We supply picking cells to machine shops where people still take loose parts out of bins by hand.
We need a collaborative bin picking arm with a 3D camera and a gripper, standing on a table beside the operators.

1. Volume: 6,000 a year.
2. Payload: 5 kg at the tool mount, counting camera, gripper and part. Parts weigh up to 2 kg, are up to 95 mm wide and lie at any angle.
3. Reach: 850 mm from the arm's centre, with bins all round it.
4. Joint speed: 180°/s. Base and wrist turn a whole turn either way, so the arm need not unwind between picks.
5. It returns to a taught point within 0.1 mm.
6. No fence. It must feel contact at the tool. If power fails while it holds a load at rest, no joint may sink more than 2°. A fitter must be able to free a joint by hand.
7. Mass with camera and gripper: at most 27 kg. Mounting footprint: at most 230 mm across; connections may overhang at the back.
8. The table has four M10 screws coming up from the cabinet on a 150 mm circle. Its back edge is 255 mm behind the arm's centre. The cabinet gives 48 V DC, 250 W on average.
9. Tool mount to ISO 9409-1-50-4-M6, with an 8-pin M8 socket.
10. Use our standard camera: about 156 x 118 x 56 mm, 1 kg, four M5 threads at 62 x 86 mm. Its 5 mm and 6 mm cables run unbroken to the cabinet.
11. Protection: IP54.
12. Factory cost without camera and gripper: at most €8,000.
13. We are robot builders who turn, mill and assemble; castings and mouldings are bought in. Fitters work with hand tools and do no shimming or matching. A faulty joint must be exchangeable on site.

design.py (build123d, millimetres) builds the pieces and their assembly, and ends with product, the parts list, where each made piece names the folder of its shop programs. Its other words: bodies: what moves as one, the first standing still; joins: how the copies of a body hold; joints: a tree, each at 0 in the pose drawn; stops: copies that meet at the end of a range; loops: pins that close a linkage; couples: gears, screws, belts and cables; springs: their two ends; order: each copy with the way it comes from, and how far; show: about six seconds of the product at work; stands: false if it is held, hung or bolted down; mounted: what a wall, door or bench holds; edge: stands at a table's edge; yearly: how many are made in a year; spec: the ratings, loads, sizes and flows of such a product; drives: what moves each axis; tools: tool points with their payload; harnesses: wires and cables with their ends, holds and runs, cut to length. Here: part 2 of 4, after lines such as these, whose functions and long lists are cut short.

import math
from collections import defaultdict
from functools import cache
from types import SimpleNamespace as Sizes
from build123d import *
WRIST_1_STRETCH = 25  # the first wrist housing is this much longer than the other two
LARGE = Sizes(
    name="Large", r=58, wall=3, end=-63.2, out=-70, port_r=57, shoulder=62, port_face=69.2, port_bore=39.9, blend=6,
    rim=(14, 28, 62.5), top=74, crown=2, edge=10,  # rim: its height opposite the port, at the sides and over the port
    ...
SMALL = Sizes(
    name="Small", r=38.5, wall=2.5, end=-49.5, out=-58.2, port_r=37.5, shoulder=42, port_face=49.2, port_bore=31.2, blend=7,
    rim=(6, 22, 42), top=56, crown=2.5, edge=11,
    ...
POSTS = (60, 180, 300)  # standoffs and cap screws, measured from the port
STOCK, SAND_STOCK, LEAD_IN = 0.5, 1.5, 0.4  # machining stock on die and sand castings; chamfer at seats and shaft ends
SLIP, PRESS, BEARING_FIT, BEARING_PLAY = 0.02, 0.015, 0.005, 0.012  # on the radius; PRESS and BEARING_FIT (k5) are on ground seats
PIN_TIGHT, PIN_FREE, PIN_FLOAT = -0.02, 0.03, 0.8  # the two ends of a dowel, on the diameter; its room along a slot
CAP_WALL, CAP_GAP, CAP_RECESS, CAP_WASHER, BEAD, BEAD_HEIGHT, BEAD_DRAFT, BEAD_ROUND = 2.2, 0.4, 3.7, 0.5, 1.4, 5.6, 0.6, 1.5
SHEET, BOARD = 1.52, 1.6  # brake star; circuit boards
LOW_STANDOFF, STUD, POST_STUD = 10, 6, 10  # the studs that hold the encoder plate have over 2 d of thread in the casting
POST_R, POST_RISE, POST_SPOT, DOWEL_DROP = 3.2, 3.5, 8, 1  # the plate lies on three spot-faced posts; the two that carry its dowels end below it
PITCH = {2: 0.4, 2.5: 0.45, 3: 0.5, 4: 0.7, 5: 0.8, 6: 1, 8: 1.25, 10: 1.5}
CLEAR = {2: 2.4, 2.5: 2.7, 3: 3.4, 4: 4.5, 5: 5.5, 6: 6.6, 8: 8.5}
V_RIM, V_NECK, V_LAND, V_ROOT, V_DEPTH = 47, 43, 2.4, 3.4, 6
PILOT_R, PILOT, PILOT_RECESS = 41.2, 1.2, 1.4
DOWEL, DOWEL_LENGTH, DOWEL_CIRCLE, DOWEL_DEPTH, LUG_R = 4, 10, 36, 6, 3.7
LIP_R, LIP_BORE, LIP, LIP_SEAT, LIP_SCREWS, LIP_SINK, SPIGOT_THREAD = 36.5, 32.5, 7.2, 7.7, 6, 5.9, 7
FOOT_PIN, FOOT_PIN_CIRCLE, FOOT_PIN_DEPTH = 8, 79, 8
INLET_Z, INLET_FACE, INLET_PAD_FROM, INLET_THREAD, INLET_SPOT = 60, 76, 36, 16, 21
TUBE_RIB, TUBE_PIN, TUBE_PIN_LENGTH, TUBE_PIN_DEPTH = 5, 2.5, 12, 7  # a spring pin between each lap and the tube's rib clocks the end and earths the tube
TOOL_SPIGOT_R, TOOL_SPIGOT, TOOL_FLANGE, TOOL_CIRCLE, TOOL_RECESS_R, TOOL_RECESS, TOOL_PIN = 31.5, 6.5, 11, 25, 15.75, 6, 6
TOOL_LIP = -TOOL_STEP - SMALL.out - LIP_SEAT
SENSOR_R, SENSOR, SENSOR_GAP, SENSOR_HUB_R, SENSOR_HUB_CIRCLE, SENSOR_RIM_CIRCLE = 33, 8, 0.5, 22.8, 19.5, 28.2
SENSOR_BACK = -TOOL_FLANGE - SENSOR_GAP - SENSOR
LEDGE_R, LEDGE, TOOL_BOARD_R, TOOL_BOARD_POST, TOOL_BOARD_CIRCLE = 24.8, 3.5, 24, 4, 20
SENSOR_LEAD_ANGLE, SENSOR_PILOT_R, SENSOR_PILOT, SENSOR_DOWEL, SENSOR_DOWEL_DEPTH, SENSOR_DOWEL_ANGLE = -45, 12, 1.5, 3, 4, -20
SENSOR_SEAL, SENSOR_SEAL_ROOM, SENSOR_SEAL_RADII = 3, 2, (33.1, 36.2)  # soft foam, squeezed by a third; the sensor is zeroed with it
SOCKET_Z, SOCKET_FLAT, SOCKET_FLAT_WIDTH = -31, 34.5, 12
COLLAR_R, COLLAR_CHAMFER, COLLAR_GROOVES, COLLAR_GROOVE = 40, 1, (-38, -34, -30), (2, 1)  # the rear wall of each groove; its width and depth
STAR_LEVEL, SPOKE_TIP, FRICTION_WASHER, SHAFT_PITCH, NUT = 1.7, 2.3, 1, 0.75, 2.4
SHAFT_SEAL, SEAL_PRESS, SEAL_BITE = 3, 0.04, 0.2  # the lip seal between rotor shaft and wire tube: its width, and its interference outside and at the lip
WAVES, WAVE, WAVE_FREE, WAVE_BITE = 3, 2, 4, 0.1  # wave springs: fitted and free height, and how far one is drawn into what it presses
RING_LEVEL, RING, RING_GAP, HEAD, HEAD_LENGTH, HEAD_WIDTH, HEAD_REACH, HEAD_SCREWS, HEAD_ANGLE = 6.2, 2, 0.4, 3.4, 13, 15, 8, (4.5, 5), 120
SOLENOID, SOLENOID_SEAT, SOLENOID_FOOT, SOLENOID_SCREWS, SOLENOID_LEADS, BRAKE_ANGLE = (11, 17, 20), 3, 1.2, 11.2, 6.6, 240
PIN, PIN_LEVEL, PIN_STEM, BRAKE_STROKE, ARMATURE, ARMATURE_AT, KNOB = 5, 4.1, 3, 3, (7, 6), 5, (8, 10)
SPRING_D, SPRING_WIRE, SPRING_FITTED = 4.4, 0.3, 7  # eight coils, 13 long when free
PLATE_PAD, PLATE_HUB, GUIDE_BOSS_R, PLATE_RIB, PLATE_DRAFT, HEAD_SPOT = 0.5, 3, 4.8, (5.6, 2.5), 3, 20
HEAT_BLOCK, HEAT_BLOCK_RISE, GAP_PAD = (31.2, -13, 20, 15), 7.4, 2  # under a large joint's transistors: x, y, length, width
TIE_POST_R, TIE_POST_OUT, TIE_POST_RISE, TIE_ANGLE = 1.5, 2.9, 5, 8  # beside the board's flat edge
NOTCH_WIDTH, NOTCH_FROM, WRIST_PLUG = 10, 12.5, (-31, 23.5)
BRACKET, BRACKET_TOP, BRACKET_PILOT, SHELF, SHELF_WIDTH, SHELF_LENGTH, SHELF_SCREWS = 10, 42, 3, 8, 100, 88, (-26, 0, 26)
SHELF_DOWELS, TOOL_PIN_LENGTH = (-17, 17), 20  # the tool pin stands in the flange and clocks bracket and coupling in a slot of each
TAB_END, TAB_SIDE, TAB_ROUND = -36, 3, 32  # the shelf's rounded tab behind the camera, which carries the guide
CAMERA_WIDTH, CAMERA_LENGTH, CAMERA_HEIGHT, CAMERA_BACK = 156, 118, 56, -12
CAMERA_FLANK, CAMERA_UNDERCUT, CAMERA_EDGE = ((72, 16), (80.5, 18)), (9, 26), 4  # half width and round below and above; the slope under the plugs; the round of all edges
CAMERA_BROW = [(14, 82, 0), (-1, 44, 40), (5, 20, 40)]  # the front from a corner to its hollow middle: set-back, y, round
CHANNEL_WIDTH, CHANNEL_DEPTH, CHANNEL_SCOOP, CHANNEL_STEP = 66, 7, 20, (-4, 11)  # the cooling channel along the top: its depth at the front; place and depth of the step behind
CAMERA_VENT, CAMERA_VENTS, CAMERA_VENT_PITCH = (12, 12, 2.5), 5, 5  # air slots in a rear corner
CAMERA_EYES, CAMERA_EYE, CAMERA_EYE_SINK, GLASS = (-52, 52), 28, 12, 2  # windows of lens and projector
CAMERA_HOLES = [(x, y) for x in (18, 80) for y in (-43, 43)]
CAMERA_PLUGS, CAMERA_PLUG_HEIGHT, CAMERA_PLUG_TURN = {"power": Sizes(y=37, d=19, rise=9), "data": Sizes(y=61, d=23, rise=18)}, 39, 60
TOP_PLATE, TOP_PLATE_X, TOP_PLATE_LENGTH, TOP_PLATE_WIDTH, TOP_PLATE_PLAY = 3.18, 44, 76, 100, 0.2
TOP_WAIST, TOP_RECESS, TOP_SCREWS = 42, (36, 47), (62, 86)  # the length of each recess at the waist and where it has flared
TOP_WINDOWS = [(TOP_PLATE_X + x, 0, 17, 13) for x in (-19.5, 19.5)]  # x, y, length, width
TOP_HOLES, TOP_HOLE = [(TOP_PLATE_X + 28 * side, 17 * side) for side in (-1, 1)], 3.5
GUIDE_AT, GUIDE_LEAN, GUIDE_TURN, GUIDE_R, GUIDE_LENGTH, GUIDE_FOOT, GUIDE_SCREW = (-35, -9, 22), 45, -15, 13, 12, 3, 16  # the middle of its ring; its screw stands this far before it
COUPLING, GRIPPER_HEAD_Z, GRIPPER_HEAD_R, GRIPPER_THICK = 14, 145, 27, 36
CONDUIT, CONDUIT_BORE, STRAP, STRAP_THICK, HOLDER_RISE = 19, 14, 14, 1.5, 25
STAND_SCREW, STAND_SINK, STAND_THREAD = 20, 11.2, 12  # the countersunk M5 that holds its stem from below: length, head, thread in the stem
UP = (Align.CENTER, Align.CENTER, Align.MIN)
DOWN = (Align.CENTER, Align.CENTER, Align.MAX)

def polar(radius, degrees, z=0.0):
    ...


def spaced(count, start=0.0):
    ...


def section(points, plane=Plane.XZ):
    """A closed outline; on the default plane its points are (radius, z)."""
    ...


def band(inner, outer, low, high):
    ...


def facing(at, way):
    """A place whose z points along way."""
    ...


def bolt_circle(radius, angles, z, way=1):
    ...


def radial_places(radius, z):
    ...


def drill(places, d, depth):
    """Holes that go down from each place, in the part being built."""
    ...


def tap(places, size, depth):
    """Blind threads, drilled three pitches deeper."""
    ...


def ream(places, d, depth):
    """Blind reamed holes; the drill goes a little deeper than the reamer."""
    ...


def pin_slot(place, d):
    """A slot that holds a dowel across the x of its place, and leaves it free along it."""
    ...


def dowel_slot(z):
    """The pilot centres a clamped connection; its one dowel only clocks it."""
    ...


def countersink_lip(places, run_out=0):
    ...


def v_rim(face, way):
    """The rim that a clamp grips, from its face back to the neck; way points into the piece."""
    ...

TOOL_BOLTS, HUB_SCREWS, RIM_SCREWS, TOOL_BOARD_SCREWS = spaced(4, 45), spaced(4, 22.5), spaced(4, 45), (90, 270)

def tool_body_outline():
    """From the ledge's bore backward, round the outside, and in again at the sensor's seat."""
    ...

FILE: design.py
@cache
def make_tool_body():
    with BuildPart() as body:
        revolve(section(tool_body_outline()), Axis.Z)
        for z in COLLAR_GROOVES:
            revolve(section(band(COLLAR_R - COLLAR_GROOVE[1], COLLAR_R, z, z + COLLAR_GROOVE[0])), Axis.Z, mode=Mode.SUBTRACT)
        countersink_lip(radial_places(LIP_R, TOOL_LIP + LIP / 2), run_out=SMALL.port_r - LIP_R)
        drill(bolt_circle(SENSOR_RIM_CIRCLE, RIM_SCREWS, SENSOR_BACK), CLEAR[3], LEDGE)
        drill(bolt_circle(SENSOR_RIM_CIRCLE, [SENSOR_DOWEL_ANGLE], SENSOR_BACK), SENSOR_DOWEL + PIN_TIGHT, LEDGE)
        flat = [(-SOCKET_FLAT - out, SOCKET_Z + side * (SOCKET_FLAT_WIDTH / 2 + out)) for out, side in ((0, -1), (0, 1), (6, 1), (6, -1))]  # its flanks slope at 45 degrees
        extrude(section(flat), SMALL.r, both=True, mode=Mode.SUBTRACT)
        drill([facing((-SOCKET_FLAT, 0, SOCKET_Z), (-1, 0, 0))], 8, 6)  # M8 x 0.5 for the tool socket
    return body.part


@cache
def make_sensor_seal():
    with BuildPart() as seal:
        revolve(section(band(*SENSOR_SEAL_RADII, 0, SENSOR_SEAL)), Axis.Z)
    return seal.part


def tool_flange_outside():
    return [(TOOL_SPIGOT_R - 0.5, 0), (TOOL_SPIGOT_R, -0.5), (TOOL_SPIGOT_R, -TOOL_SPIGOT), (SMALL.port_r - 1.5, -TOOL_SPIGOT), (SMALL.port_r, -TOOL_SPIGOT - 1.5),
            (SMALL.port_r, LEAD_IN - TOOL_FLANGE), (SMALL.port_r - LEAD_IN, -TOOL_FLANGE)]


def tool_flange_recess():
    return [(TOOL_RECESS_R + LEAD_IN, 0), (TOOL_RECESS_R, -LEAD_IN), (TOOL_RECESS_R, -TOOL_RECESS)]


def tool_flange_seat():
    """It centres the flange on the force sensor's pilot."""
    return [(SENSOR_PILOT_R + LEAD_IN, -TOOL_FLANGE), (SENSOR_PILOT_R, LEAD_IN - TOOL_FLANGE), (SENSOR_PILOT_R, SENSOR_PILOT + 0.3 - TOOL_FLANGE)]


@cache
def make_tool_flange():
    seat = tool_flange_seat()
    with BuildPart() as flange:
        revolve(section([*tool_flange_outside(), *seat, (0, seat[-1][1]), (0, -TOOL_RECESS), *tool_flange_recess()[::-1]]), Axis.Z)
        drill(bolt_circle(TOOL_CIRCLE, TOOL_BOLTS, 0), 6, TOOL_FLANGE)
        ream(bolt_circle(TOOL_CIRCLE, [180], 0), TOOL_PIN, TOOL_RECESS)
        tap(bolt_circle(SENSOR_HUB_CIRCLE, HUB_SCREWS, -TOOL_FLANGE, -1), 3, 7)
        ream(bolt_circle(SENSOR_HUB_CIRCLE, [SENSOR_DOWEL_ANGLE], -TOOL_FLANGE, -1), SENSOR_DOWEL + PIN_TIGHT, SENSOR_DOWEL_DEPTH)
    return flange.part


# ================================================================ made pieces inside a joint
def turned(points):
    with BuildPart() as piece:
        revolve(section(points), Axis.Z)
    return piece.part


def flange_floor(j):
    return j.out + PILOT_RECESS if j is LARGE else j.out


def output_angles(j):
    return spaced(j.out_screws, 180 / j.out_screws if j is LARGE else 0)


def flange_outside(j):
    """From the face that meets the next link up to the hub that centres in the circular spline."""
    hub, top = j.pitch_r - SLIP, j.front_bearing + j.bearing[2]
    if j is LARGE:
        rim = [*v_rim(j.out, 1)[:3], (V_NECK, j.spline)]
    else:
        rim = [(LIP_BORE - SLIP - LEAD_IN, j.out), (LIP_BORE - SLIP, j.out + LEAD_IN), (LIP_BORE - SLIP, j.spline)]
    return [*rim, (hub, j.spline), (hub, j.spline + 2 - LEAD_IN), (hub - LEAD_IN, j.spline + 2), (j.bearing[1] + 2.5, j.spline + 2), (j.bearing[1] + 2.5, top)]


def flange_inside(j):
    ball, top, floor = j.bearing[1] + BEARING_PLAY, j.front_bearing + j.bearing[2], j.front_bearing - WAVE
    return [(ball + LEAD_IN, top), (ball, top - LEAD_IN), (ball, floor), (j.tube + 0.2, floor), (j.tube + 0.03, floor - LEAD_IN), (j.tube + 0.03, flange_floor(j))]


def head_room(size):
    return {3: 6, 4: 7.6, 5: 9.5, 6: 11}[size]


def output_flange(j):
    recess = [(PILOT_R, j.out + PILOT_RECESS), (PILOT_R, j.out + LEAD_IN), (PILOT_R + LEAD_IN, j.out)] if j is LARGE else []
    with BuildPart() as flange:
        revolve(section(flange_outside(j) + flange_inside(j) + recess), Axis.Z)
        drill(bolt_circle(j.out_circle, output_angles(j), j.spline), CLEAR[j.screw], j.spline - j.out)
        drill(bolt_circle(j.out_circle, output_angles(j), j.out_seat), head_room(j.screw), j.out_seat - j.out)
        if j is LARGE:
            extrude(dowel_slot(j.out), j.spline - j.out, mode=Mode.SUBTRACT)
        else:
            tap(radial_places(LIP_BORE, j.out + LIP_SEAT - LIP / 2), 3, SPIGOT_THREAD)
    return flange.part


def shaft_flat(j):
    return j.ring_bore + 0.1


def shaft_outside(j):
    """Front bearing, wave generator, seal land, rotor, collar, rear bearing, brake and encoder ring."""
    journal, shoulder, cam, land, rotor = j.bearing[0] + BEARING_FIT, j.bearing[0] + 1.3, j.cam_bore + PRESS, j.cam_bore + 1.5, j.rotor_bore - 0.03
    front, start, collar = j.front_bearing + j.bearing[2], j.stack_top - j.stack - 2, j.stack_top + 2
    brake, ring, neck, tip = j.hub_top + STAR_LEVEL - FRICTION_WASHER, j.hub_top + RING_LEVEL, j.neck - SLIP, j.ring_bore - SLIP / 2
    end = ring + RING + NUT + LEAD_IN
    return [(journal - LEAD_IN, j.front_bearing), (journal, j.front_bearing + LEAD_IN), (journal, front), (shoulder, front), (cam, j.cam), (cam, j.inner_ring),
            (land, j.inner_ring), (land, start), (rotor - LEAD_IN, start), (rotor, start + LEAD_IN), (rotor, collar), (rotor + 1.2, collar), (rotor + 1.2, collar + 2),
            (shoulder, collar + 2), (shoulder, j.roof), (journal, j.roof), (journal, brake - 0.3), (journal - 0.1, brake), (neck, brake), (neck, ring), (tip, ring),
            (tip, end - LEAD_IN), (tip - LEAD_IN, end)]


def seal_seat(j):
    floor = j.front_bearing + LEAD_IN + SHAFT_SEAL
    return [(j.seal_r + LEAD_IN / 2, j.front_bearing), (j.seal_r, j.front_bearing + LEAD_IN), (j.seal_r, floor), (j.shaft_bore, floor)]


def rotor_shaft(j):
    outside = shaft_outside(j)
    with BuildPart() as shaft:
        revolve(section([*outside, (j.shaft_bore, outside[-1][1]), *seal_seat(j)[::-1]]), Axis.Z)
        with Locations(*[(side * (shaft_flat(j) + 2), 0, j.hub_top + STAR_LEVEL - FRICTION_WASHER) for side in (1, -1)]):  # two flats drive the friction washers
            Box(4, 2 * j.neck, RING_LEVEL, align=UP, mode=Mode.SUBTRACT)
    return shaft.part


def output_ring_level(j):
    return j.plate + j.web + HEAD + RING_GAP


def wire_bore(j):
    return j.tube_stock / 2 - j.tube_wall


def wire_tube_outside(j):
    """Seat in the flange, journal for the encoder plate's bearing, and threaded seat of the output ring."""
    low, floor, ring, journal, seat = flange_floor(j), j.front_bearing - WAVE, output_ring_level(j), j.tube_bearing[0] - BEARING_FIT, j.tube - SLIP / 2
    top = ring + RING + NUT + 0.3
    return [(j.tube - 0.3, low), (j.tube, low + 0.3), (j.tube, floor), (journal, floor), (journal, ring), (seat, ring), (seat, top - 0.3), (seat - 0.3, top)]


def wire_tube(j):
    outside = wire_tube_outside(j)
    return turned([*outside, (wire_bore(j), outside[-1][1]), (wire_bore(j), outside[0][1])])


def swung(x, y, degrees):
    c, s, _ = polar(1, degrees)
    return (x * c - y * s, x * s + y * c)


def rounded_outline(corners, plane=Plane.XY):
    """A polygon of (x, y, corner radius)."""
    with BuildSketch(plane) as outline:
        Polygon(*[c[:2] for c in corners], align=None)
        for radius in {c[2] for c in corners} - {0}:
            fillet([v for v in outline.vertices() if any(c[2] == radius and math.dist(c[:2], (v.X, v.Y)) < 0.01 for c in corners)], radius)
    return outline.sketch


def stamping(corners, holes):
    with BuildPart() as blank:
        extrude(rounded_outline(corners), SHEET)
        for x, y, d in holes:
            drill([Pos(x, y, SHEET)], d, SHEET)
    return blank.part


def star_corners(j):
    """A light hub with few spokes, each tapered for even stress. The spoke that meets the pin at full speed takes up the star's own energy:
    0.10 J with up to 700 N and 940 MPa in the large one, 0.036 J with 550 N and 820 MPa in the small one. The steel yields at 1400 MPa.
    At a normal stop the drive lays a spoke against the pin; on a loss of power the joint goes on by 1.7 degrees at most before one meets it."""
    r, angle, blend = j.star_hub
    flank = [(*swung(r, 0, angle), blend), *[(x, width / 2, corner) for x, width, corner in (j.spoke_root, j.spoke_waist, (j.star_tip, SPOKE_TIP, 0.8))]]
    spoke = [*[(x, -y, corner) for x, y, corner in flank], *flank[::-1]]
    return [(*swung(x, y, a), corner) for a in spaced(j.spokes, 90) for x, y, corner in spoke]


def star_holes(j):
    return [(0, 0, 2 * j.neck + 0.15)]


def head_screws(j):
    return [swung(j.ring_r + HEAD_SCREWS[0], side * HEAD_SCREWS[1], HEAD_ANGLE) for side in (1, -1)]


def solenoid_screws(j):
    return [swung(j.pin_circle, side * SOLENOID_SCREWS, BRAKE_ANGLE) for side in (1, -1)]


def tie_post(j):
    return j.board_flat + TIE_POST_OUT


def plate_corners(j):
    lobes = sorted([*[(a, j.post_circle + POST_R, (-4.5, 4.5), 3) for a in POSTS], *[(a, j.post_circle + LUG_R, (-4.5, 4.5), 3) for a in j.plate_dowels],
                    (HEAD_ANGLE, j.ring_r + HEAD_REACH, (-8, 9), 3), (BRAKE_ANGLE, j.pin_circle + 6.5, (-15,), 3), (TIE_ANGLE, tie_post(j) + 2.3, (-3.2, 3.2), 1.5)])
    x, y, length, width = HEAT_BLOCK
    block = [(x + length / 2 + 1.5, y - width / 2 - 2, 3), (x + length / 2 + 1.5, -2, 3)] if j is LARGE else []
    return [(*swung(r, side, a), corner) for a, r, sides, corner in lobes for side in sides] + block


def plate_dowels(j, z):
    """The dowel beside the brake stands in a hole and takes its blow; the other stands in a slot and keeps the encoders' zero."""
    return [Rot(0, 0, a) * Pos(j.post_circle, 0, z) for a in j.plate_dowels]


def motor_head_seat(j):
    return Rot(0, 0, HEAD_ANGLE) * Pos(j.ring_r + HEAD_REACH - HEAD_LENGTH / 2, 0)


def plate_screws(j, z):
    """Places of the three standoffs, the read heads' screws and the solenoid's screws."""
    return [[Pos(*at, z) for at in group] for group in ([swung(j.post_circle, 0, a) for a in POSTS], head_screws(j), solenoid_screws(j))]


def heat_block(z, grow=0.0):
    x, y, length, width = HEAT_BLOCK
    with BuildSketch(Plane.XY.offset(z)) as block:
        with Locations((x, y)):
            RectangleRounded(length + 2 * grow, width + 2 * grow, 2)
    return block.sketch


def guide_drop(j):
    return j.plate - j.hub_top - PIN_LEVEL


def plate_casting(j):
    """The encoder plate as cast: bearing hub, pads, tie post and heat block above; the brake pin's guide, and stock for the seats of posts and motor head, below."""
    face, hub, brake = j.web - PLATE_PAD, j.tube_bearing[1] + 2.2, Rot(0, 0, BRAKE_ANGLE) * Pos(j.pin_circle, 0)
    posts, heads, _ = plate_screws(j, face)
    with BuildPart() as plate:
        extrude(rounded_outline(plate_corners(j)), face)
        with Locations((0, 0, face)):
            Cone(hub + 0.2, hub, PLATE_PAD + PLATE_HUB, align=UP)
        with Locations(*posts, *heads):
            Cylinder(2.9, PLATE_PAD + STOCK, align=UP)
        with Locations(*plate_screws(j, 0)[0]):
            Cylinder(2.9, STOCK, align=DOWN)
        with BuildSketch(Plane(motor_head_seat(j))):
            RectangleRounded(HEAD_LENGTH - 1, HEAD_WIDTH - 1, 2)
        extrude(amount=-STOCK)
        with Locations(polar(tie_post(j), TIE_ANGLE, face)):
            Cone(TIE_POST_R + 0.5, TIE_POST_R, PLATE_PAD + LOW_STANDOFF + BOARD + TIE_POST_RISE, align=UP)
        with BuildSketch(Plane(brake)):
            RectangleRounded(SOLENOID[0], 2 * SOLENOID_SCREWS + 5.6, 2.5)
        extrude(amount=SOLENOID_SEAT)
        with BuildSketch(Plane(brake)):
            SlotCenterToCenter(2 * SOLENOID_SCREWS, PLATE_RIB[0], rotation=90)
        extrude(amount=-PLATE_RIB[1], taper=PLATE_DRAFT)
        with Locations(brake):
            Cone(GUIDE_BOSS_R - 0.4, GUIDE_BOSS_R, guide_drop(j), align=DOWN)
        if j is LARGE:
            extrude(heat_block(face, 0.4), PLATE_PAD + HEAT_BLOCK_RISE, taper=PLATE_DRAFT)
        add(plate_cores(j), mode=Mode.SUBTRACT)
        seat, top = j.tube_bearing[1] - STOCK, j.web + PLATE_HUB
        floor = top - j.tube_bearing[2] + STOCK
        revolve(section([(0, 0), (seat - 1.1, 0), (seat - 0.9, floor), (seat - 0.2, floor), (seat + 0.1, top), (0, top)]), Axis.Z, mode=Mode.SUBTRACT)
    return plate.part


def plate_cores(j):
    """What is cored from below."""
    with BuildPart() as cores:
        with Locations(polar(j.pin_circle, BRAKE_ANGLE, -guide_drop(j))):
            Cone(PIN / 2 - 0.3, PIN / 2 - 0.85, guide_drop(j) + SOLENOID_SEAT, align=UP)
        if j is LARGE:
            extrude(heat_block(0, -2.6), j.web + HEAT_BLOCK_RISE - 3, taper=PLATE_DRAFT + 0.5)
    return cores.part


def encoder_plate(j):
    top, (_, seat, width) = j.web + PLATE_HUB, j.tube_bearing
    posts, heads, _ = plate_screws(j, j.web + STOCK)
    with BuildPart() as plate:
        add(plate_casting(j))
        drill(plate_screws(j, 0)[0], POST_SPOT, STOCK)
        drill([motor_head_seat(j)], HEAD_SPOT, STOCK)
        drill(plate_dowels(j, j.web)[:1], DOWEL + PIN_FREE, j.web)
        extrude(pin_slot(plate_dowels(j, 0)[1], DOWEL), j.web, mode=Mode.SUBTRACT)
        drill(posts + heads, 6.5, STOCK)
        drill(posts, CLEAR[3], j.web + STOCK)
        drill(heads, CLEAR[2], j.web + STOCK)
        drill(plate_screws(j, SOLENOID_SEAT)[2], 2, SOLENOID_SEAT + PLATE_RIB[1])
        drill([Pos(polar(j.pin_circle, BRAKE_ANGLE, SOLENOID_SEAT))], PIN, SOLENOID_SEAT + guide_drop(j))
        drill([Pos(0, 0, top)], 2 * (seat + BEARING_PLAY), width)
        drill([Pos(0, 0, top)], 2 * seat - 2, top)
    return plate.part


def encoder_plug(j, side):
    return swung(j.ring_r + 7, side * 5.2, HEAD_ANGLE)


def drive_board(j):
    with BuildPart() as board:
        with BuildSketch():
            Circle(j.board_r)
            with Locations((j.board_flat + j.r / 2, 0)):  # the wires of port and motor pass this edge
                Rectangle(j.r, 2 * j.r, mode=Mode.SUBTRACT)
            for angle, start, width in ((HEAD_ANGLE, j.ring_r + NOTCH_FROM, NOTCH_WIDTH), (BRAKE_ANGLE, j.pin_circle - SOLENOID[0] / 2 - 1, SOLENOID[1] + 2)):
                with Locations(Rot(0, 0, angle) * Pos(start + j.r / 2, 0)):
                    RectangleRounded(j.r, width, 1, mode=Mode.SUBTRACT)
            Circle(j.board_hole, mode=Mode.SUBTRACT)  # for the grommet that holds the trunk
            with Locations(*[polar(j.post_circle, a) for a in POSTS]):
                Circle(1.6, mode=Mode.SUBTRACT)
        extrude(amount=BOARD)
    return board.part


@cache
def make_tool_board():
    with BuildPart() as board:
        Cylinder(TOOL_BOARD_R, BOARD, align=UP)
        drill(bolt_circle(TOOL_BOARD_CIRCLE, TOOL_BOARD_SCREWS, BOARD), 2.2, BOARD)
        drill([Pos(polar(TOOL_BOARD_R, SENSOR_LEAD_ANGLE, BOARD))], 9, BOARD)  # the force sensor's leads pass here
    return board.part


# ================================================================ bought pieces inside a joint
def raceway(j, grow=0.0):
    """The square groove of the crossed roller bearing: its section, centre and roller size."""
    r, z, roller = j.spline_r + 1.25, j.inner_ring + 5, j.screw + 1
    d = roller / math.sqrt(2) + grow
    return [(r - d, z), (r, z - d), (r + d, z), (r, z + d)], (r, z), roller


def bearing_outer_ring(j):
    with BuildPart() as ring:
        revolve(section(band(j.spline_r + 1.6, j.gear_r - SLIP, j.outer_ring, j.seat - j.flex)), Axis.Z)
        revolve(section(raceway(j, 0.02)[0]), Axis.Z, mode=Mode.SUBTRACT)
        drill(bolt_circle(j.gear_circle, spaced(j.gear_screws), j.seat), CLEAR[j.screw], j.seat - j.outer_ring)
    return ring.part


def bearing_inner_ring(j):
    with BuildPart() as ring:
        revolve(section(band(j.pitch_r + 1.5, j.spline_r + 0.9, j.inner_ring, j.seat - j.flex - 1)), Axis.Z)
        revolve(section(raceway(j, 0.06)[0]), Axis.Z, mode=Mode.SUBTRACT)
    return ring.part


def crossed_rollers(j):
    _, (r, z), roller = raceway(j)
    with BuildPart() as rollers:
        revolve(section(band(r - 0.2, r + 0.2, z - 0.5, z + 0.5)), Axis.Z)  # the cage
        with Locations(*[Rot(0, 0, a) * Pos(r, 0, z) * Rot(0, 45 if k % 2 else -45, 0) for k, a in enumerate(spaced(36 if j is LARGE else 28, 5))]):
            Cylinder(roller / 2, roller - 0.2)
    return rollers.part


def output_thread(j):
    return j.out_seat + j.out_screw - j.spline + 1


def circular_spline(j):
    with BuildPart() as ring:
        revolve(section(band(j.pitch_r, j.spline_r, j.spline, j.inner_ring)), Axis.Z)
        drill(bolt_circle(j.out_circle, output_angles(j), j.spline, -1), j.screw, output_thread(j))
    return ring.part


def flexspline(j):
    # Its 200 teeth and the circular spline's 202 are left out, and the wave generator is round
    cup, brim, low = j.pitch_r - 0.1, j.spline_r + 2, j.seat - j.flex
    with BuildPart() as hat:
        revolve(section([(cup - 0.6, j.cam), (cup, j.cam), (cup, low), (j.gear_r - SLIP, low), (j.gear_r - SLIP, j.seat - 0.5), (j.gear_r - 0.5, j.seat),
                         (brim, j.seat), (brim, low + 0.5), (cup - 0.6, low + 0.5)]), Axis.Z)
        drill(bolt_circle(j.gear_circle, spaced(j.gear_screws), j.seat), CLEAR[j.screw], j.flex)
    return hat.part


def wave_generator(j):
    r = j.pitch_r - 0.75
    with BuildPart() as cam:
        revolve(section(band(j.cam_bore, r, j.cam, j.inner_ring)), Axis.Z)
        chamfer(cam.edges().filter_by(GeomType.CIRCLE), LEAD_IN)
        for z in (j.cam, j.inner_ring):  # between the races of its thin ball bearing
            revolve(section(band(0.8 * r, r - 1, z - 1.5, z + 1.5)), Axis.Z, mode=Mode.SUBTRACT)
    return cam.part


def output_seal(j):
    r, z = j.spline_r, j.outer_ring
    return turned([(r, z), (r + 1.6, z), (r + 1.6, z + 1.3), (r + 0.9, z + 1.3), (r + 0.9, z + 0.6), (r, z + 0.9)])


def input_seal(j):
    land = j.cam_bore + 1.5
    return turned([(land, j.seat - 4), (land + 3, j.seat - 4), (land + 3, j.seat - 0.8), (j.spline_r + 2, j.seat - 0.8), (j.spline_r + 2, j.seat),
                   (land + 1.2, j.seat), (land + 1.2, j.seat - 2), (land, j.seat - 3.2)])


def shaft_seal(j):
    """It keeps the reducer's grease out of the hollow shaft, and so off the brake. Its lip faces the grease, and goes over the wire tube on a fitting sleeve."""
    tube, r = j.tube_bearing[0], j.seal_r + SEAL_PRESS
    return turned([(r, 0), (r, SHAFT_SEAL - 0.3), (r - 0.3, SHAFT_SEAL), (tube + 0.4, SHAFT_SEAL), (tube - SEAL_BITE, 0.7), (tube + 0.1, 0.3), (tube + 0.5, 0.4),
                   (tube + 0.9, SHAFT_SEAL - 1), (r - 0.8, SHAFT_SEAL - 1), (r - 0.8, 0)])


def stator(j):
    low = j.stack_top - j.stack
    with BuildPart() as stack:
        revolve(section([(j.stator_bore, low), (j.stator_r - 0.03, low), (j.stator_r - 0.03, j.stack_top - LEAD_IN), (j.stator_r - LEAD_IN, j.stack_top), (j.stator_bore, j.stack_top)]), Axis.Z)
        with Locations((0, 0, low)):
            with PolarLocations(j.stator_bore, 18):
                Box(2.4, 1.2, j.stack, align=UP, mode=Mode.SUBTRACT)
    return stack.part

def winding(j):
    """The 18 coil ends at one face of the stack."""
    inner, outer = j.stator_bore + 1.3, j.stator_r - j.stator_rim
    with BuildPart() as coils:
        revolve(section([(inner, 0), (outer, 0), (outer, j.winding - 1.2), (outer - 1.2, j.winding), (inner + 1.2, j.winding), (inner, j.winding - 1.2)]), Axis.Z)
        with Locations((0, 0, 1)):
            with PolarLocations((inner + outer) / 2, 18):
                Box(outer - inner + 2, 0.9, j.winding, align=UP, mode=Mode.SUBTRACT)
    return coils.part


def rotor(j):
    low, r = j.stack_top - j.stack - 2, j.stator_bore - 0.6
    with BuildPart() as magnets:
        revolve(section([(j.rotor_bore, low), (r, low), (r, j.stack_top + 2), (j.rotor_bore + LEAD_IN, j.stack_top + 2), (j.rotor_bore, j.stack_top + 2 - LEAD_IN)]), Axis.Z)
        with Locations((0, 0, low)):
            with PolarLocations(r, 20):
                Box(3.5, 0.5, j.stack + 4, align=UP, mode=Mode.SUBTRACT)
    return magnets.part


def ball_race(sizes, outer):
    bore, outside, width = sizes
    split_r = bore + 0.32 * (outside - bore)
    with BuildPart() as race:  # balls, cage and shields are one solid with the outer ring
        revolve(section(band(split_r + 0.25, outside, 0, width) if outer else band(bore, split_r, 0, width)), Axis.Z)
        chamfer(race.edges().filter_by(GeomType.CIRCLE).group_by(SortBy.RADIUS)[-1 if outer else 0], 0.3)
        with Locations((0, 0, width / 2)):
            Torus((bore + outside) / 2, 0.3 * (outside - bore) - SLIP * outer, mode=Mode.ADD if outer else Mode.SUBTRACT)
    return race.part


def thin_nut(bore, across_flats):
    with BuildPart() as nut:
        extrude(hexagon(across_flats, 0), NUT)
        drill([Pos(0, 0, NUT)], 2 * bore, NUT)
    return nut.part


def encoder_ring(j, bore):
    return turned([(bore + 0.1, 0), (j.ring_r, 0), (j.ring_r, RING), (bore, RING), (bore, 0.1)])


def friction_washer(j):
    """Steel, with a dry lining toward the star; it sits on the shaft's flats."""
    with BuildPart() as washer:
        Cylinder(j.star_root, FRICTION_WASHER, align=UP)
        with BuildSketch():
            Circle(j.neck + 0.03)
            Rectangle(2 * shaft_flat(j) + 0.08, 3 * j.neck, mode=Mode.INTERSECT)
        extrude(amount=FRICTION_WASHER, mode=Mode.SUBTRACT)
    return washer.part


def wave_spring(inner, outer, turns, strip):
    """Flat wire with three waves and a gap, at its fitted height."""
    thick = turns * strip  # nested turns are drawn as one strip
    rise = lambda a: (WAVE + WAVE_BITE - thick) * (1 - math.cos(math.radians(WAVES * a))) / 2 - WAVE_BITE
    with BuildPart() as spring:
        loft([section(band(inner, outer, rise(a), rise(a) + thick), Plane.XZ.rotated((0, 0, a))) for a in spaced(12 * WAVES, 30)])
    return spring.part


def preload_washer(j):
    return wave_spring(j.bearing[1] - 2.5, j.bearing[1] - 0.5, *j.preload_spring)


def brake_washer(j):
    """It squeezes the star between the friction washers with 220 or 55 N, which 0.25 of scatter in the stack changes by an eighth.
    The joint then slips at 205 or 38 N m (155 to 265, 29 to 49): more than its load of 125 or 22, less than the 284 or 54 that the gear bears."""
    return wave_spring(j.neck + 0.4, j.star_root - 0.2, *j.brake_spring)


def grommet(j):
    bore = wire_bore(j)
    return turned([(bore - 0.4, -4), (bore, -4), (bore + 0.2, -3), (bore + 0.2, 0), (j.tube + 0.5, 0), (j.tube + 0.5, 1.2), (bore + 0.6, 1.2), (bore - 0.4, 0)])


def trunk_grommet(j):
    """A hollow cone that sits in the board and grips the trunk only at its tip, so that a long stretch on the joint's axis takes the twist. Its slit is left out."""
    bore, seat, tip = j.bundle / 2, j.board_hole, j.grip_rise
    return turned([(seat - 2.5, -1), (seat + 0.2, -1), (seat + 0.7, 0), (seat, 0), (seat, BOARD), (seat + 1, BOARD), (seat + 1, BOARD + 1), (seat - 0.5, BOARD + 1),
                   (bore + 1.8, tip + 1.5), (bore + 0.5, tip + 1.5), (bore, tip + 1), (bore, tip - 1), (bore + 0.8, tip - 2), (seat - 2.5, BOARD + 1)])


def wire_clip(bore, screw, foot, reach, rise):
    """A foot for one screw, and a ring along x; hinge and catch are left out."""
    width = 2 * screw + 1
    with BuildPart() as clip:
        with BuildSketch():
            with Locations((0, (reach - screw - 0.5) / 2)):
                RectangleRounded(width, reach + screw + 0.5, 1.5)
        extrude(amount=foot)
        with Locations((0, reach, 0)):
            Box(4, 3, rise, align=UP)
        with Locations(Pos(0, reach, rise) * Rot(0, 90, 0)):
            Cylinder(bore / 2 + 1.1, 4)
            Cylinder(bore / 2, width, mode=Mode.SUBTRACT)
        drill([Pos(0, 0, foot)], CLEAR[screw], foot)
    return clip.part


FOOT_CLIP, TOOL_CLIP = Sizes(foot=1.5, reach=9, rise=6), Sizes(foot=3, reach=5.5, rise=6.5)


@cache
def make_foot_clip():
    return wire_clip(LARGE.bundle, 4, **vars(FOOT_CLIP))


@cache
def make_tool_clip():
    return wire_clip(SMALL.bundle, 2, **vars(TOOL_CLIP))


@cache
def make_gap_pad():
    with BuildPart() as pad:
        extrude(heat_block(0, -0.1), GAP_PAD)
    return pad.part


def read_head(hole):
    """Its origin lies over the encoder ring's rim."""
    with BuildPart() as head:
        with BuildSketch():
            with Locations((HEAD_REACH - HEAD_LENGTH / 2, 0)):
                RectangleRounded(HEAD_LENGTH, HEAD_WIDTH, 1)
            with Locations(*[(HEAD_SCREWS[0], side * HEAD_SCREWS[1]) for side in (1, -1)]):
                Circle(hole / 2, mode=Mode.SUBTRACT)
        extrude(amount=HEAD)
    return head.part


@cache
def make_motor_read_head():
    return read_head(2)


@cache
def make_output_read_head():
    return read_head(2.2)


@cache
def make_brake_solenoid():
    with BuildPart() as frame:
        with BuildSketch():
            RectangleRounded(*SOLENOID[:2], 1)
        extrude(amount=SOLENOID[2])
        with BuildSketch():
            SlotCenterToCenter(2 * SOLENOID_SCREWS, 5, rotation=90)
        extrude(amount=SOLENOID_FOOT)
        # The encoder plate guides the pin, which runs clear of the solenoid
        drill([Pos(0, 0, SOLENOID[2])], PIN_STEM + 0.3, SOLENOID[2])
        drill([Pos(0, 0, SPRING_AT + SPRING_FITTED)], PIN + 0.3, SPRING_AT + SPRING_FITTED)
        drill([Pos(0, 0, SPRING_AT)], ARMATURE[0] + 0.3, ARMATURE[1] + BRAKE_STROKE)
        drill([Pos(0, side * SOLENOID_SCREWS, SOLENOID_FOOT) for side in (1, -1)], CLEAR[2], SOLENOID_FOOT)
    return frame.part


SPRING_AT = ARMATURE_AT + ARMATURE[1]


@cache
def make_brake_spring():
    return turned(band(SPRING_D / 2 - SPRING_WIRE, SPRING_D / 2, 0, SPRING_FITTED))  # the solenoid's own coil spring, as a tube of its fitted length


@cache
def make_brake_pin():
    """The solenoid's plunger, drawn pulled up: catch, armature, stem, and a waisted knob for release by hand."""
    r, stem, wide, knob = PIN / 2 - SLIP, PIN_STEM / 2, ARMATURE[0] / 2, KNOB[0] / 2
    tip, neck = -SOLENOID_SEAT - guide_drop(LARGE), SOLENOID[2] + BRAKE_STROKE + 0.5
    top = neck + KNOB[1]
    return turned([(0, tip), (r - LEAD_IN, tip), (r, tip + LEAD_IN), (r, ARMATURE_AT), (wide, ARMATURE_AT), (wide, SPRING_AT), (stem, SPRING_AT), (stem, neck),
                   (knob - 1, neck), (stem + 0.3, neck + 2), (stem + 0.3, top - 3), (knob, top - 1.8), (knob, top - 0.6), (knob - 0.6, top), (0, top)])


# ---------------------------------------------------------------- each of these in its two sizes
@cache
def make_large_output_flange():
    return output_flange(LARGE)


@cache
def make_small_output_flange():
    return output_flange(SMALL)


@cache
def make_large_rotor_shaft():
    return rotor_shaft(LARGE)


@cache
def make_small_rotor_shaft():
    return rotor_shaft(SMALL)


@cache
def make_large_wire_tube():
    return wire_tube(LARGE)


@cache
def make_small_wire_tube():
    return wire_tube(SMALL)


@cache
def make_large_brake_star():
    return stamping(star_corners(LARGE), star_holes(LARGE))


@cache
def make_small_brake_star():
    return stamping(star_corners(SMALL), star_holes(SMALL))


@cache
def make_large_encoder_plate():
    return encoder_plate(LARGE)


@cache
def make_small_encoder_plate():
    return encoder_plate(SMALL)


@cache
def make_large_drive_board():
    return drive_board(LARGE)


@cache
def make_small_drive_board():
    return drive_board(SMALL)


@cache
def make_large_output_bearing_outer_ring():
    return bearing_outer_ring(LARGE)


@cache
def make_small_output_bearing_outer_ring():
    return bearing_outer_ring(SMALL)


@cache
def make_large_output_bearing_inner_ring():
    return bearing_inner_ring(LARGE)


@cache
def make_small_output_bearing_inner_ring():
    return bearing_inner_ring(SMALL)


@cache
def make_large_crossed_rollers():
    return crossed_rollers(LARGE)


@cache
def make_small_crossed_rollers():
    return crossed_rollers(SMALL)


@cache
def make_large_circular_spline():
    return circular_spline(LARGE)


@cache
def make_small_circular_spline():
    return circular_spline(SMALL)


@cache
def make_large_flexspline():
    return flexspline(LARGE)


@cache
def make_small_flexspline():
    return flexspline(SMALL)


@cache
def make_large_wave_generator():
    return wave_generator(LARGE)


@cache
def make_small_wave_generator():
    return wave_generator(SMALL)


@cache
def make_large_output_seal():
    return output_seal(LARGE)


@cache
def make_small_output_seal():
    return output_seal(SMALL)


@cache
def make_large_input_seal():
    return input_seal(LARGE)


@cache
def make_small_input_seal():
    return input_seal(SMALL)


@cache
def make_large_shaft_seal():
    return shaft_seal(LARGE)


@cache
def make_small_shaft_seal():
    return shaft_seal(SMALL)


@cache
def make_large_stator():
    return stator(LARGE)


@cache
def make_small_stator():
    return stator(SMALL)


@cache
def make_large_winding():
    return winding(LARGE)


@cache
def make_small_winding():
    return winding(SMALL)


@cache
def make_large_rotor():
    return rotor(LARGE)


@cache
def make_small_rotor():
    return rotor(SMALL)


@cache
def make_large_shaft_bearing_inner():
    return ball_race(LARGE.bearing, outer=False)


@cache
def make_small_shaft_bearing_inner():
    return ball_race(SMALL.bearing, outer=False)


@cache
def make_large_shaft_bearing_outer():
    return ball_race(LARGE.bearing, outer=True)


@cache
def make_small_shaft_bearing_outer():
    return ball_race(SMALL.bearing, outer=True)


@cache
def make_large_preload_washer():
    return preload_washer(LARGE)


@cache
def make_small_preload_washer():
    return preload_washer(SMALL)


@cache
def make_large_brake_washer():
    return brake_washer(LARGE)


@cache
def make_small_brake_washer():
    return brake_washer(SMALL)


@cache
def make_large_friction_washer():
    return friction_washer(LARGE)


@cache
def make_small_friction_washer():
    return friction_washer(SMALL)


@cache
def make_large_shaft_nut():
    return thin_nut(LARGE.ring_bore, LARGE.shaft_nut)


@cache
def make_small_shaft_nut():
    return thin_nut(SMALL.ring_bore, SMALL.shaft_nut)


@cache
def make_large_tube_nut():
    return thin_nut(LARGE.tube, LARGE.tube_nut)


@cache
def make_small_tube_nut():
    return thin_nut(SMALL.tube, SMALL.tube_nut)


@cache
def make_large_motor_encoder_ring():
    return encoder_ring(LARGE, LARGE.ring_bore)


@cache
def make_small_motor_encoder_ring():
    return encoder_ring(SMALL, SMALL.ring_bore)


@cache
def make_large_output_encoder_ring():
    return encoder_ring(LARGE, LARGE.tube)


@cache
def make_small_output_encoder_ring():
    return encoder_ring(SMALL, SMALL.tube)


@cache
def make_large_tube_bearing_inner():
    return ball_race(LARGE.tube_bearing, outer=False)


@cache
def make_small_tube_bearing_inner():
    return ball_race(SMALL.tube_bearing, outer=False)


@cache
def make_large_tube_bearing_outer():
    return ball_race(LARGE.tube_bearing, outer=True)


@cache
def make_small_tube_bearing_outer():
    return ball_race(SMALL.tube_bearing, outer=True)


@cache
def make_large_trunk_grommet():
    return trunk_grommet(LARGE)


@cache
def make_small_trunk_grommet():
    return trunk_grommet(SMALL)


@cache
def make_large_grommet():
    return grommet(LARGE)


@cache
def make_small_grommet():
    return grommet(SMALL)


# ================================================================ standard parts
def hexagon(across_flats, z):
    with BuildSketch(Plane.XY.offset(z)) as key:
        RegularPolygon(across_flats / 2, 6, major_radius=False, rotation=30)
    return key.sketch


def shank(size, length):
    return [(0, -length), (size / 2 - 0.6 * PITCH[size], -length), (size / 2, 0.6 * PITCH[size] - length)]


def socket_screw(size, length):
    """ISO 4762."""
    head, key = {2: (3.8, 1.5), 3: (5.5, 2.5), 4: (7, 3), 5: (8.5, 4), 6: (10, 5), 8: (13, 6)}[size]
    with BuildPart() as screw:
        revolve(section([*shank(size, length), (size / 2, 0), (head / 2, 0), (head / 2, 0.9 * size), (head / 2 - 0.1 * size, size), (0, size)]), Axis.Z)
        extrude(hexagon(key, size), -0.55 * size, mode=Mode.SUBTRACT)
    return screw.part


def dowel(d, length):
    return turned([(0, 0), (d / 2 - 0.4, 0), (d / 2, 0.4), (d / 2, length - 0.4), (d / 2 - 0.4, length), (0, length)])


def standoff(length, stud=STUD):
    with BuildPart() as post:
        extrude(hexagon(5.5, 0), length)
        revolve(section([*shank(3, stud), (1.5, 0), (0, 0)]), Axis.Z)
        drill([Pos(0, 0, length)], 3, STUD + 1)
    return post.part


@cache
def make_lip_screw():
    with BuildPart() as screw:  # ISO 14581 M3 x 10, its Torx socket as a hexagon
        revolve(section([*shank(3, 10), (1.5, -1.25), (2.75, 0), (0, 0)]), Axis.Z)
        extrude(hexagon(2, 0), -1.1, mode=Mode.SUBTRACT)
    return screw.part


def button_screw(size, length):
    """ISO 7380."""
    r, high = 0.95 * size, 0.55 * size
    with BuildPart() as screw:
        revolve(section([*shank(size, length), (size / 2, 0), (r, 0), (r, 0.15 * high), (0.9 * r, 0.4 * high), (0.45 * r, high), (0, high)]), Axis.Z)
        extrude(hexagon({3: 2, 4: 2.5}[size], high), -0.6 * high, mode=Mode.SUBTRACT)
    return screw.part


@cache
def make_screw_m2x5():
    return socket_screw(2, 5)


@cache
def make_screw_m2x8():
    return socket_screw(2, 8)


@cache
def make_screw_m2x10():
    return socket_screw(2, 10)


@cache
def make_screw_m3x10():
    return socket_screw(3, 10)


@cache
def make_screw_m3x12():
    return socket_screw(3, 12)


@cache
def make_screw_m3x20():
    return socket_screw(3, 20)


@cache
def make_screw_m4x8():
    return socket_screw(4, 8)


@cache
def make_screw_m4x12():
    return socket_screw(4, 12)


@cache
def make_screw_m4x30():
    return socket_screw(4, 30)


@cache
def make_screw_m5x12():
    return socket_screw(5, 12)


@cache
def make_screw_m5x16():
    return socket_screw(5, 16)


@cache
def make_screw_m6x25():
    return socket_screw(6, 25)


@cache
def make_screw_m6x45():
    return socket_screw(6, 45)


@cache
def make_cap_screw():
    return button_screw(3, 8)


@cache
def make_cap_washer():
    return turned(band(1.6, 3.5, 0, CAP_WASHER))


@cache
def make_plate_screw():
    return button_screw(4, 10)


@cache
def make_guide_screw():
    return button_screw(4, 10)


@cache
def make_stand_screw():
    with BuildPart() as screw:  # ISO 10642
        revolve(section([*shank(5, STAND_SCREW), (2.5, 2.5 - STAND_SINK / 2), (STAND_SINK / 2, 0), (0, 0)]), Axis.Z)
        extrude(hexagon(3, 0), -2.2, mode=Mode.SUBTRACT)
    return screw.part


@cache
def make_clamp_dowel():
    return dowel(DOWEL, DOWEL_LENGTH)


@cache
def make_foot_pin():
    return dowel(FOOT_PIN, 2 * FOOT_PIN_DEPTH)


@cache
def make_tool_pin():
    return dowel(TOOL_PIN, TOOL_PIN_LENGTH)


@cache
def make_sensor_dowel():
    return dowel(SENSOR_DOWEL, 2 * SENSOR_DOWEL_DEPTH)


@cache
def make_plate_dowel():
    return dowel(DOWEL, DOWEL_LENGTH)


@cache
def make_tube_pin():
    r, length = TUBE_PIN / 2 + 0.03, TUBE_PIN_LENGTH
    with BuildPart() as pin:  # ISO 8752, 2.8 across when free
        revolve(section([(r - 0.5, 0), (r - 0.2, 0), (r, 0.5), (r, length - 0.5), (r - 0.2, length), (r - 0.5, length)]), Axis.Z)
        Box(TUBE_PIN, 0.3, length, align=(Align.MIN, Align.CENTER, Align.MIN), mode=Mode.SUBTRACT)
    return pin.part


@cache
def make_board_standoff():
    return standoff(LOW_STANDOFF, POST_STUD)


@cache
def make_large_cap_standoff():
    return standoff(LARGE.standoff)


@cache
def make_small_cap_standoff():
    return standoff(SMALL.standoff)


@cache
def make_long_cap_standoff():
    return standoff(SMALL.standoff + WRIST_1_STRETCH)


# ================================================================ sockets, plugs and the force sensor
@cache
def make_arm_socket():
    return turned([(0, -14), (6, -14), (6, -7), (INLET_THREAD / 2, -7), (INLET_THREAD / 2, 0), (10, 0), (10, 3), (8, 3), (8, 13), (0, 13)])


@cache
def make_arm_plug():
    return turned([(0, 13), (8, 13), (8, 4), (10.5, 4), (10.5, 20), (9, 22), (9, 44), (6, 56), (0, 56)])


@cache
def make_tool_socket():
    with BuildPart() as socket:  # M8, eight pins, IEC 61076-2-104
        revolve(section([(0, -5), (4, -5), (4, 0), (5, 0), (5, 1.5), (4, 1.5), (4, 8), (0, 8)]), Axis.Z)
        drill([Pos(0, 0, 8), *bolt_circle(2, spaced(7), 8)], 0.8, 4)
    return socket.part


def angled_plug(d, start, rise, reach, socket=None):
    """It stands on z and its cable leaves toward +x."""
    with BuildPart() as plug:
        revolve(section([(0, start), (d / 2, start), (d / 2, rise + d / 2 - 2), (d / 2 - 2, rise + d / 2), (0, rise + d / 2)]), Axis.Z)
        with Locations(Pos(0, 0, rise) * Rot(0, 90, 0)):
            Cone(0.36 * d, 0.3 * d, reach, align=UP)
        if socket:
            drill([Pos(0, 0, socket[1])], socket[0], socket[1])
    return plug.part


TOOL_PLUG_RISE, PLUG_REACH = 13, 18


@cache
def make_tool_plug():
    return angled_plug(11, 2, TOOL_PLUG_RISE, PLUG_REACH, (8, 8))


def camera_plug(size):
    """An elbow with a round knee; it stands on z and its cable leaves toward +x."""
    r = size.d / 2
    with BuildPart() as plug:
        revolve(rounded_outline([(0, 0.5, 0), (r, 0.5, 1), (r, size.rise + r, r - 2), (0, size.rise + r, 0)], Plane.XZ), Axis.Z)
        with Locations(Pos(0, 0, size.rise) * Rot(0, 90, 0)):
            Cone(0.75 * r, 0.55 * r, PLUG_REACH, align=UP)
        drill([Pos(0, 0, 7)], 12, 7)
    return plug.part


@cache
def make_camera_power_plug():
    return camera_plug(CAMERA_PLUGS["power"])


@cache
def make_camera_data_plug():
    return camera_plug(CAMERA_PLUGS["data"])


@cache
def make_force_sensor():
    with BuildPart() as sensor:  # a rim and a hub joined by four gauged spokes
        revolve(section(band(LEDGE_R, SENSOR_R - SLIP, SENSOR_BACK, SENSOR_BACK + SENSOR)), Axis.Z)
        chamfer(sensor.edges().filter_by(GeomType.CIRCLE), 0.5)
        revolve(section(band(0, SENSOR_HUB_R, SENSOR_BACK, -TOOL_FLANGE)), Axis.Z)
        revolve(section(band(0, SENSOR_PILOT_R - SLIP / 2, -TOOL_FLANGE, SENSOR_PILOT - TOOL_FLANGE)), Axis.Z)
        with Locations((0, 0, SENSOR_BACK + SENSOR / 2)):
            with PolarLocations(LEDGE_R - 1, 4):
                Box(4, 6, 5)
        with Locations(*bolt_circle(TOOL_BOARD_CIRCLE, TOOL_BOARD_SCREWS, SENSOR_BACK)):
            Cylinder(2.2, TOOL_BOARD_POST, align=DOWN)
        drill(bolt_circle(TOOL_BOARD_CIRCLE, TOOL_BOARD_SCREWS, SENSOR_BACK - TOOL_BOARD_POST, -1), 2, 4.5)
        drill(bolt_circle(SENSOR_RIM_CIRCLE, RIM_SCREWS, SENSOR_BACK, -1), 3, SENSOR)
        drill(bolt_circle(SENSOR_HUB_CIRCLE, HUB_SCREWS, SENSOR_BACK, -1), CLEAR[3], SENSOR + SENSOR_GAP)
        drill(bolt_circle(SENSOR_HUB_CIRCLE, HUB_SCREWS, SENSOR_BACK, -1), 5.8, 2.5)
        for circle, face, depth in ((SENSOR_HUB_CIRCLE, -TOOL_FLANGE, -SENSOR_DOWEL_DEPTH - 1), (SENSOR_RIM_CIRCLE, SENSOR_BACK, SENSOR_DOWEL_DEPTH + 1)):
            extrude(pin_slot(Rot(0, 0, SENSOR_DOWEL_ANGLE) * Pos(circle, 0, face), SENSOR_DOWEL), depth, mode=Mode.SUBTRACT)
    return sensor.part


# ================================================================ camera and its mount
def bracket_corners():
    r = SMALL.port_r
    return [(BRACKET_TOP, -r, 0), (BRACKET_TOP, r, 0), (-r, r, r - 1), (-r, -r, r - 1)]


def tool_pin_slot():
    return pin_slot(Pos(-TOOL_CIRCLE, 0, 0), TOOL_PIN)


@cache
def make_camera_bracket():
    with BuildPart() as bracket:  # ISO 9409-1-50-4-M6 on both faces
        extrude(rounded_outline(bracket_corners()), BRACKET)
        Cylinder(TOOL_RECESS_R - 0.03, BRACKET_PILOT, align=DOWN)
        drill([Pos(0, 0, BRACKET)], 2 * TOOL_RECESS_R, BRACKET_PILOT + 1)
        drill(bolt_circle(TOOL_CIRCLE, TOOL_BOLTS, BRACKET), CLEAR[6], BRACKET)
        extrude(tool_pin_slot(), BRACKET, mode=Mode.SUBTRACT)
        tap([facing((BRACKET_TOP, y, BRACKET / 2), (1, 0, 0)) for y in SHELF_SCREWS], 5, SHELF_THREAD)
        ream([facing((BRACKET_TOP, y, BRACKET / 2), (1, 0, 0)) for y in SHELF_DOWELS], DOWEL + PIN_TIGHT, DOWEL_DEPTH)
    return bracket.part


def shelf_corners():
    half = SHELF_WIDTH / 2
    return [(TAB_END, -half, TAB_ROUND), (SHELF_LENGTH, -half, 6), (SHELF_LENGTH, half, 6), (-3, half, 6), (-3, TAB_SIDE, 8), (TAB_END, TAB_SIDE, 6)]


SHELF_WINDOW, WINDOW_CORNER, SHELF_SINK, SHELF_THREAD = (46, 0, 54, 60), 3.5, 5.2, 11
ON_TAB = Pos(*GUIDE_AT[:2], 0) * Rot(0, 0, GUIDE_TURN)


def camera_holes(z, way=1):
    return [facing((x, y, z), (0, 0, way)) for x, y in CAMERA_HOLES]


def top_screws(z):
    return [Pos(TOP_PLATE_X + u * TOP_SCREWS[0] / 2, v * TOP_SCREWS[1] / 2, z) for u in (-1, 1) for v in (-1, 1)]


def guide_screw(z):
    return [ON_TAB * Pos(GUIDE_SCREW, 0, z)]


def windows(rows):
    with BuildSketch() as openings:
        for x, y, length, width in rows:
            with Locations((x, y)):
                RectangleRounded(length, width, WINDOW_CORNER)
    return openings.sketch


def shelf_slot():
    return pin_slot(Pos(BRACKET / 2, SHELF_DOWELS[1], 0) * Rot(0, 0, 90), DOWEL)


@cache
def make_camera_shelf():
    with BuildPart() as shelf:  # all but its tab lies under the camera
        extrude(rounded_outline(shelf_corners()), SHELF)
        extrude(windows([SHELF_WINDOW]), SHELF, mode=Mode.SUBTRACT)
        screws = [Pos(BRACKET / 2, y, SHELF) for y in SHELF_SCREWS]
        drill(camera_holes(SHELF) + screws, CLEAR[5], SHELF)
        drill(screws, head_room(5), SHELF_SINK)
        drill([Pos(BRACKET / 2, SHELF_DOWELS[0], SHELF)], DOWEL + PIN_FREE, SHELF)
        extrude(shelf_slot(), SHELF, mode=Mode.SUBTRACT)
        drill(guide_screw(SHELF), 4, SHELF)
    return shelf.part


def top_plate_corners():
    """An H: a waist between two flared recesses, and four ears."""
    half, end, (root, mouth) = TOP_PLATE_WIDTH / 2, TOP_PLATE_LENGTH / 2, TOP_RECESS
    quarter = [(end, half, 5), (mouth / 2, half, 5), (mouth / 2, CHANNEL_WIDTH / 2 - 3, 8), (root / 2, TOP_WAIST / 2, 6)]
    side = [*quarter, *[(-x, y, r) for x, y, r in quarter[::-1]]]
    return [(TOP_PLATE_X + hand * x, hand * y, r) for hand in (1, -1) for x, y, r in side]


@cache
def make_camera_top_plate():
    with BuildPart() as plate:
        extrude(rounded_outline(top_plate_corners()), TOP_PLATE)
        extrude(windows(TOP_WINDOWS), TOP_PLATE, mode=Mode.SUBTRACT)
        drill(top_screws(TOP_PLATE), CLEAR[4], TOP_PLATE)
        drill([Pos(*at, TOP_PLATE) for at in TOP_HOLES], TOP_HOLE, TOP_PLATE)
    return plate.part


CAMERA_FRONT, TOP_PLATE_SEAT = CAMERA_BACK + CAMERA_LENGTH, CAMERA_HEIGHT - TOP_PLATE


def camera_eyes():
    return [Plane((CAMERA_FRONT - CAMERA_EYE_SINK, y, CAMERA_HEIGHT / 2), (0, 1, 0), (1, 0, 0)).location for y in CAMERA_EYES]


def camera_sockets(way=-1):
    return [facing((CAMERA_BACK, plug.y, CAMERA_PLUG_HEIGHT), (way, 0, 0)) for plug in CAMERA_PLUGS.values()]


@cache
def make_camera():
    (low, low_round), (high, high_round) = CAMERA_FLANK
    brow, floor = [(CAMERA_FRONT - back, y, r) for back, y, r in CAMERA_BROW], CAMERA_HEIGHT - CHANNEL_DEPTH
    side, step_x, step_z = brow[0][1], CHANNEL_STEP[0], CAMERA_HEIGHT - CHANNEL_STEP[1]
    with BuildPart() as channel:
        extrude(rounded_outline([(CAMERA_BACK - 5, step_z, 0), (step_x - 2, step_z, 5), (step_x + 2, floor, 5), (TOP_PLATE_X + TOP_PLATE_LENGTH / 2 - 2, floor, 10),
                                 (CAMERA_FRONT + 5, CAMERA_HEIGHT - CHANNEL_SCOOP - 5, 0), (CAMERA_FRONT + 5, CAMERA_HEIGHT + 5, 0), (CAMERA_BACK - 5, CAMERA_HEIGHT + 5, 0)], Plane.XZ),
                CHANNEL_WIDTH / 2, both=True)
        fillet([e for face in channel.faces().filter_by(Axis.Y) for e in face.edges()], 3)
    with BuildPart() as camera:
        extrude(rounded_outline([(-low, 0, low_round), (low, 0, low_round), (high, CAMERA_HEIGHT, high_round), (-high, CAMERA_HEIGHT, high_round)], Plane.YZ.offset(CAMERA_BACK)), CAMERA_LENGTH + 1)
        extrude(rounded_outline([(CAMERA_BACK, -side, 0), *[(x, -y, r) for x, y, r in brow], *brow[::-1], (CAMERA_BACK, side, 0)]), CAMERA_HEIGHT, mode=Mode.INTERSECT)
        extrude(rounded_outline([(CAMERA_BACK + CAMERA_UNDERCUT[0], 0, 0), (CAMERA_FRONT + 1, 0, 0), (CAMERA_FRONT + 1, CAMERA_HEIGHT, 0), (CAMERA_BACK, CAMERA_HEIGHT, 0),
                                 (CAMERA_BACK, CAMERA_UNDERCUT[1], 20)], Plane.XZ), side, both=True, mode=Mode.INTERSECT)
        flanks = [face for face in camera.faces() if abs(face.normal_at().X) < 0.01]
        fillet([e for face in flanks for e in face.edges() if e.bounding_box().size.X < CAMERA_LENGTH / 2], CAMERA_EDGE)
        add(channel.part, mode=Mode.SUBTRACT)
        fillet(camera.edges(Select.NEW), 2.5)
        with BuildSketch(Plane.XY.offset(TOP_PLATE_SEAT)):
            add(make_camera_top_plate().faces().sort_by(Axis.Z)[0].without_holes())
            offset(amount=TOP_PLATE_PLAY)
        extrude(amount=TOP_PLATE, mode=Mode.SUBTRACT)
        with Locations(*[(CAMERA_BACK, -CAMERA_WIDTH / 2, CAMERA_HEIGHT - 5 - k * CAMERA_VENT_PITCH) for k in range(CAMERA_VENTS)]):
            Box(*CAMERA_VENT, align=(Align.MIN, Align.MIN, Align.MAX), mode=Mode.SUBTRACT)
        with BuildSketch(*[Plane(at) for at in camera_eyes()]):
            RectangleRounded(CAMERA_EYE + 0.2, CAMERA_EYE + 0.2, 8)
        extrude(amount=CAMERA_EYE_SINK + 1, mode=Mode.SUBTRACT)
        drill(camera_eyes(), CAMERA_EYE - 8, 7)
        with Locations(*camera_sockets()):
            Cylinder(6, 7, align=UP)  # M12, IEC 61076-2-101 and -109
        drill(camera_holes(0, -1), 5, 9)
        drill(top_screws(TOP_PLATE_SEAT), 4, 8)
    return camera.part


@cache
def make_camera_glass():
    with BuildPart() as glass:
        with BuildSketch():
            RectangleRounded(CAMERA_EYE, CAMERA_EYE, 8)
        extrude(amount=GLASS)
    return glass.part


GUIDE_RING = Pos(0, 0, GUIDE_AT[2]) * Rot(0, -GUIDE_LEAN, 0)


@cache
def make_cable_guide():
    """It grips the conduit's end, so that no pull comes on the camera's leads, and points it away from the second wrist as that goes by"""
    with BuildPart() as guide:  # hinge and catch are left out
        with BuildSketch():
            RectangleRounded(10, 2 * GUIDE_R - 3, 4)
        extrude(amount=GUIDE_AT[2] - 4)
        with BuildSketch(Plane(GUIDE_RING * Rot(90, 0, 0))):
            with Locations((GUIDE_R / 2, 0)):
                Rectangle(GUIDE_R, GUIDE_LENGTH)
            fillet(vertices().group_by(Axis.X)[-1], 3)
        revolve(axis=Axis(GUIDE_RING))
        with Locations(GUIDE_RING):
            Cylinder(CONDUIT / 2, 2.5 * GUIDE_LENGTH, mode=Mode.SUBTRACT)
        with BuildSketch():
            with Locations((GUIDE_SCREW / 2 + 1, 0)):
                SlotCenterToCenter(GUIDE_SCREW - 2, 11)
        extrude(amount=GUIDE_FOOT)
        drill([Pos(GUIDE_SCREW, 0, GUIDE_FOOT)], CLEAR[4], GUIDE_FOOT)
    return guide.part


# ================================================================ gripper
@cache
def make_gripper_coupling():
    with BuildPart() as coupling:
        Cylinder(LIP_BORE - SLIP, COUPLING, align=UP)
        Cylinder(TOOL_RECESS_R - 0.03, BRACKET_PILOT, align=DOWN)
        drill(bolt_circle(TOOL_CIRCLE, TOOL_BOLTS, COUPLING), CLEAR[6], COUPLING)
        drill(bolt_circle(TOOL_CIRCLE, TOOL_BOLTS, COUPLING), 10.5, 7)
        extrude(tool_pin_slot(), TOOL_PIN_LENGTH - TOOL_RECESS - BRACKET + 0.2, mode=Mode.SUBTRACT)  # it shuts the ISO 9409-1 pin in
        drill(coupling_places(LIP_BORE), 3, SPIGOT_THREAD)
    return coupling.part


def coupling_places(radius, z=COUPLING - 4):
    return [facing(polar(radius, a, z), polar(1, a)) for a in spaced(4)]


GRIPPER_LEAD_Z = 52
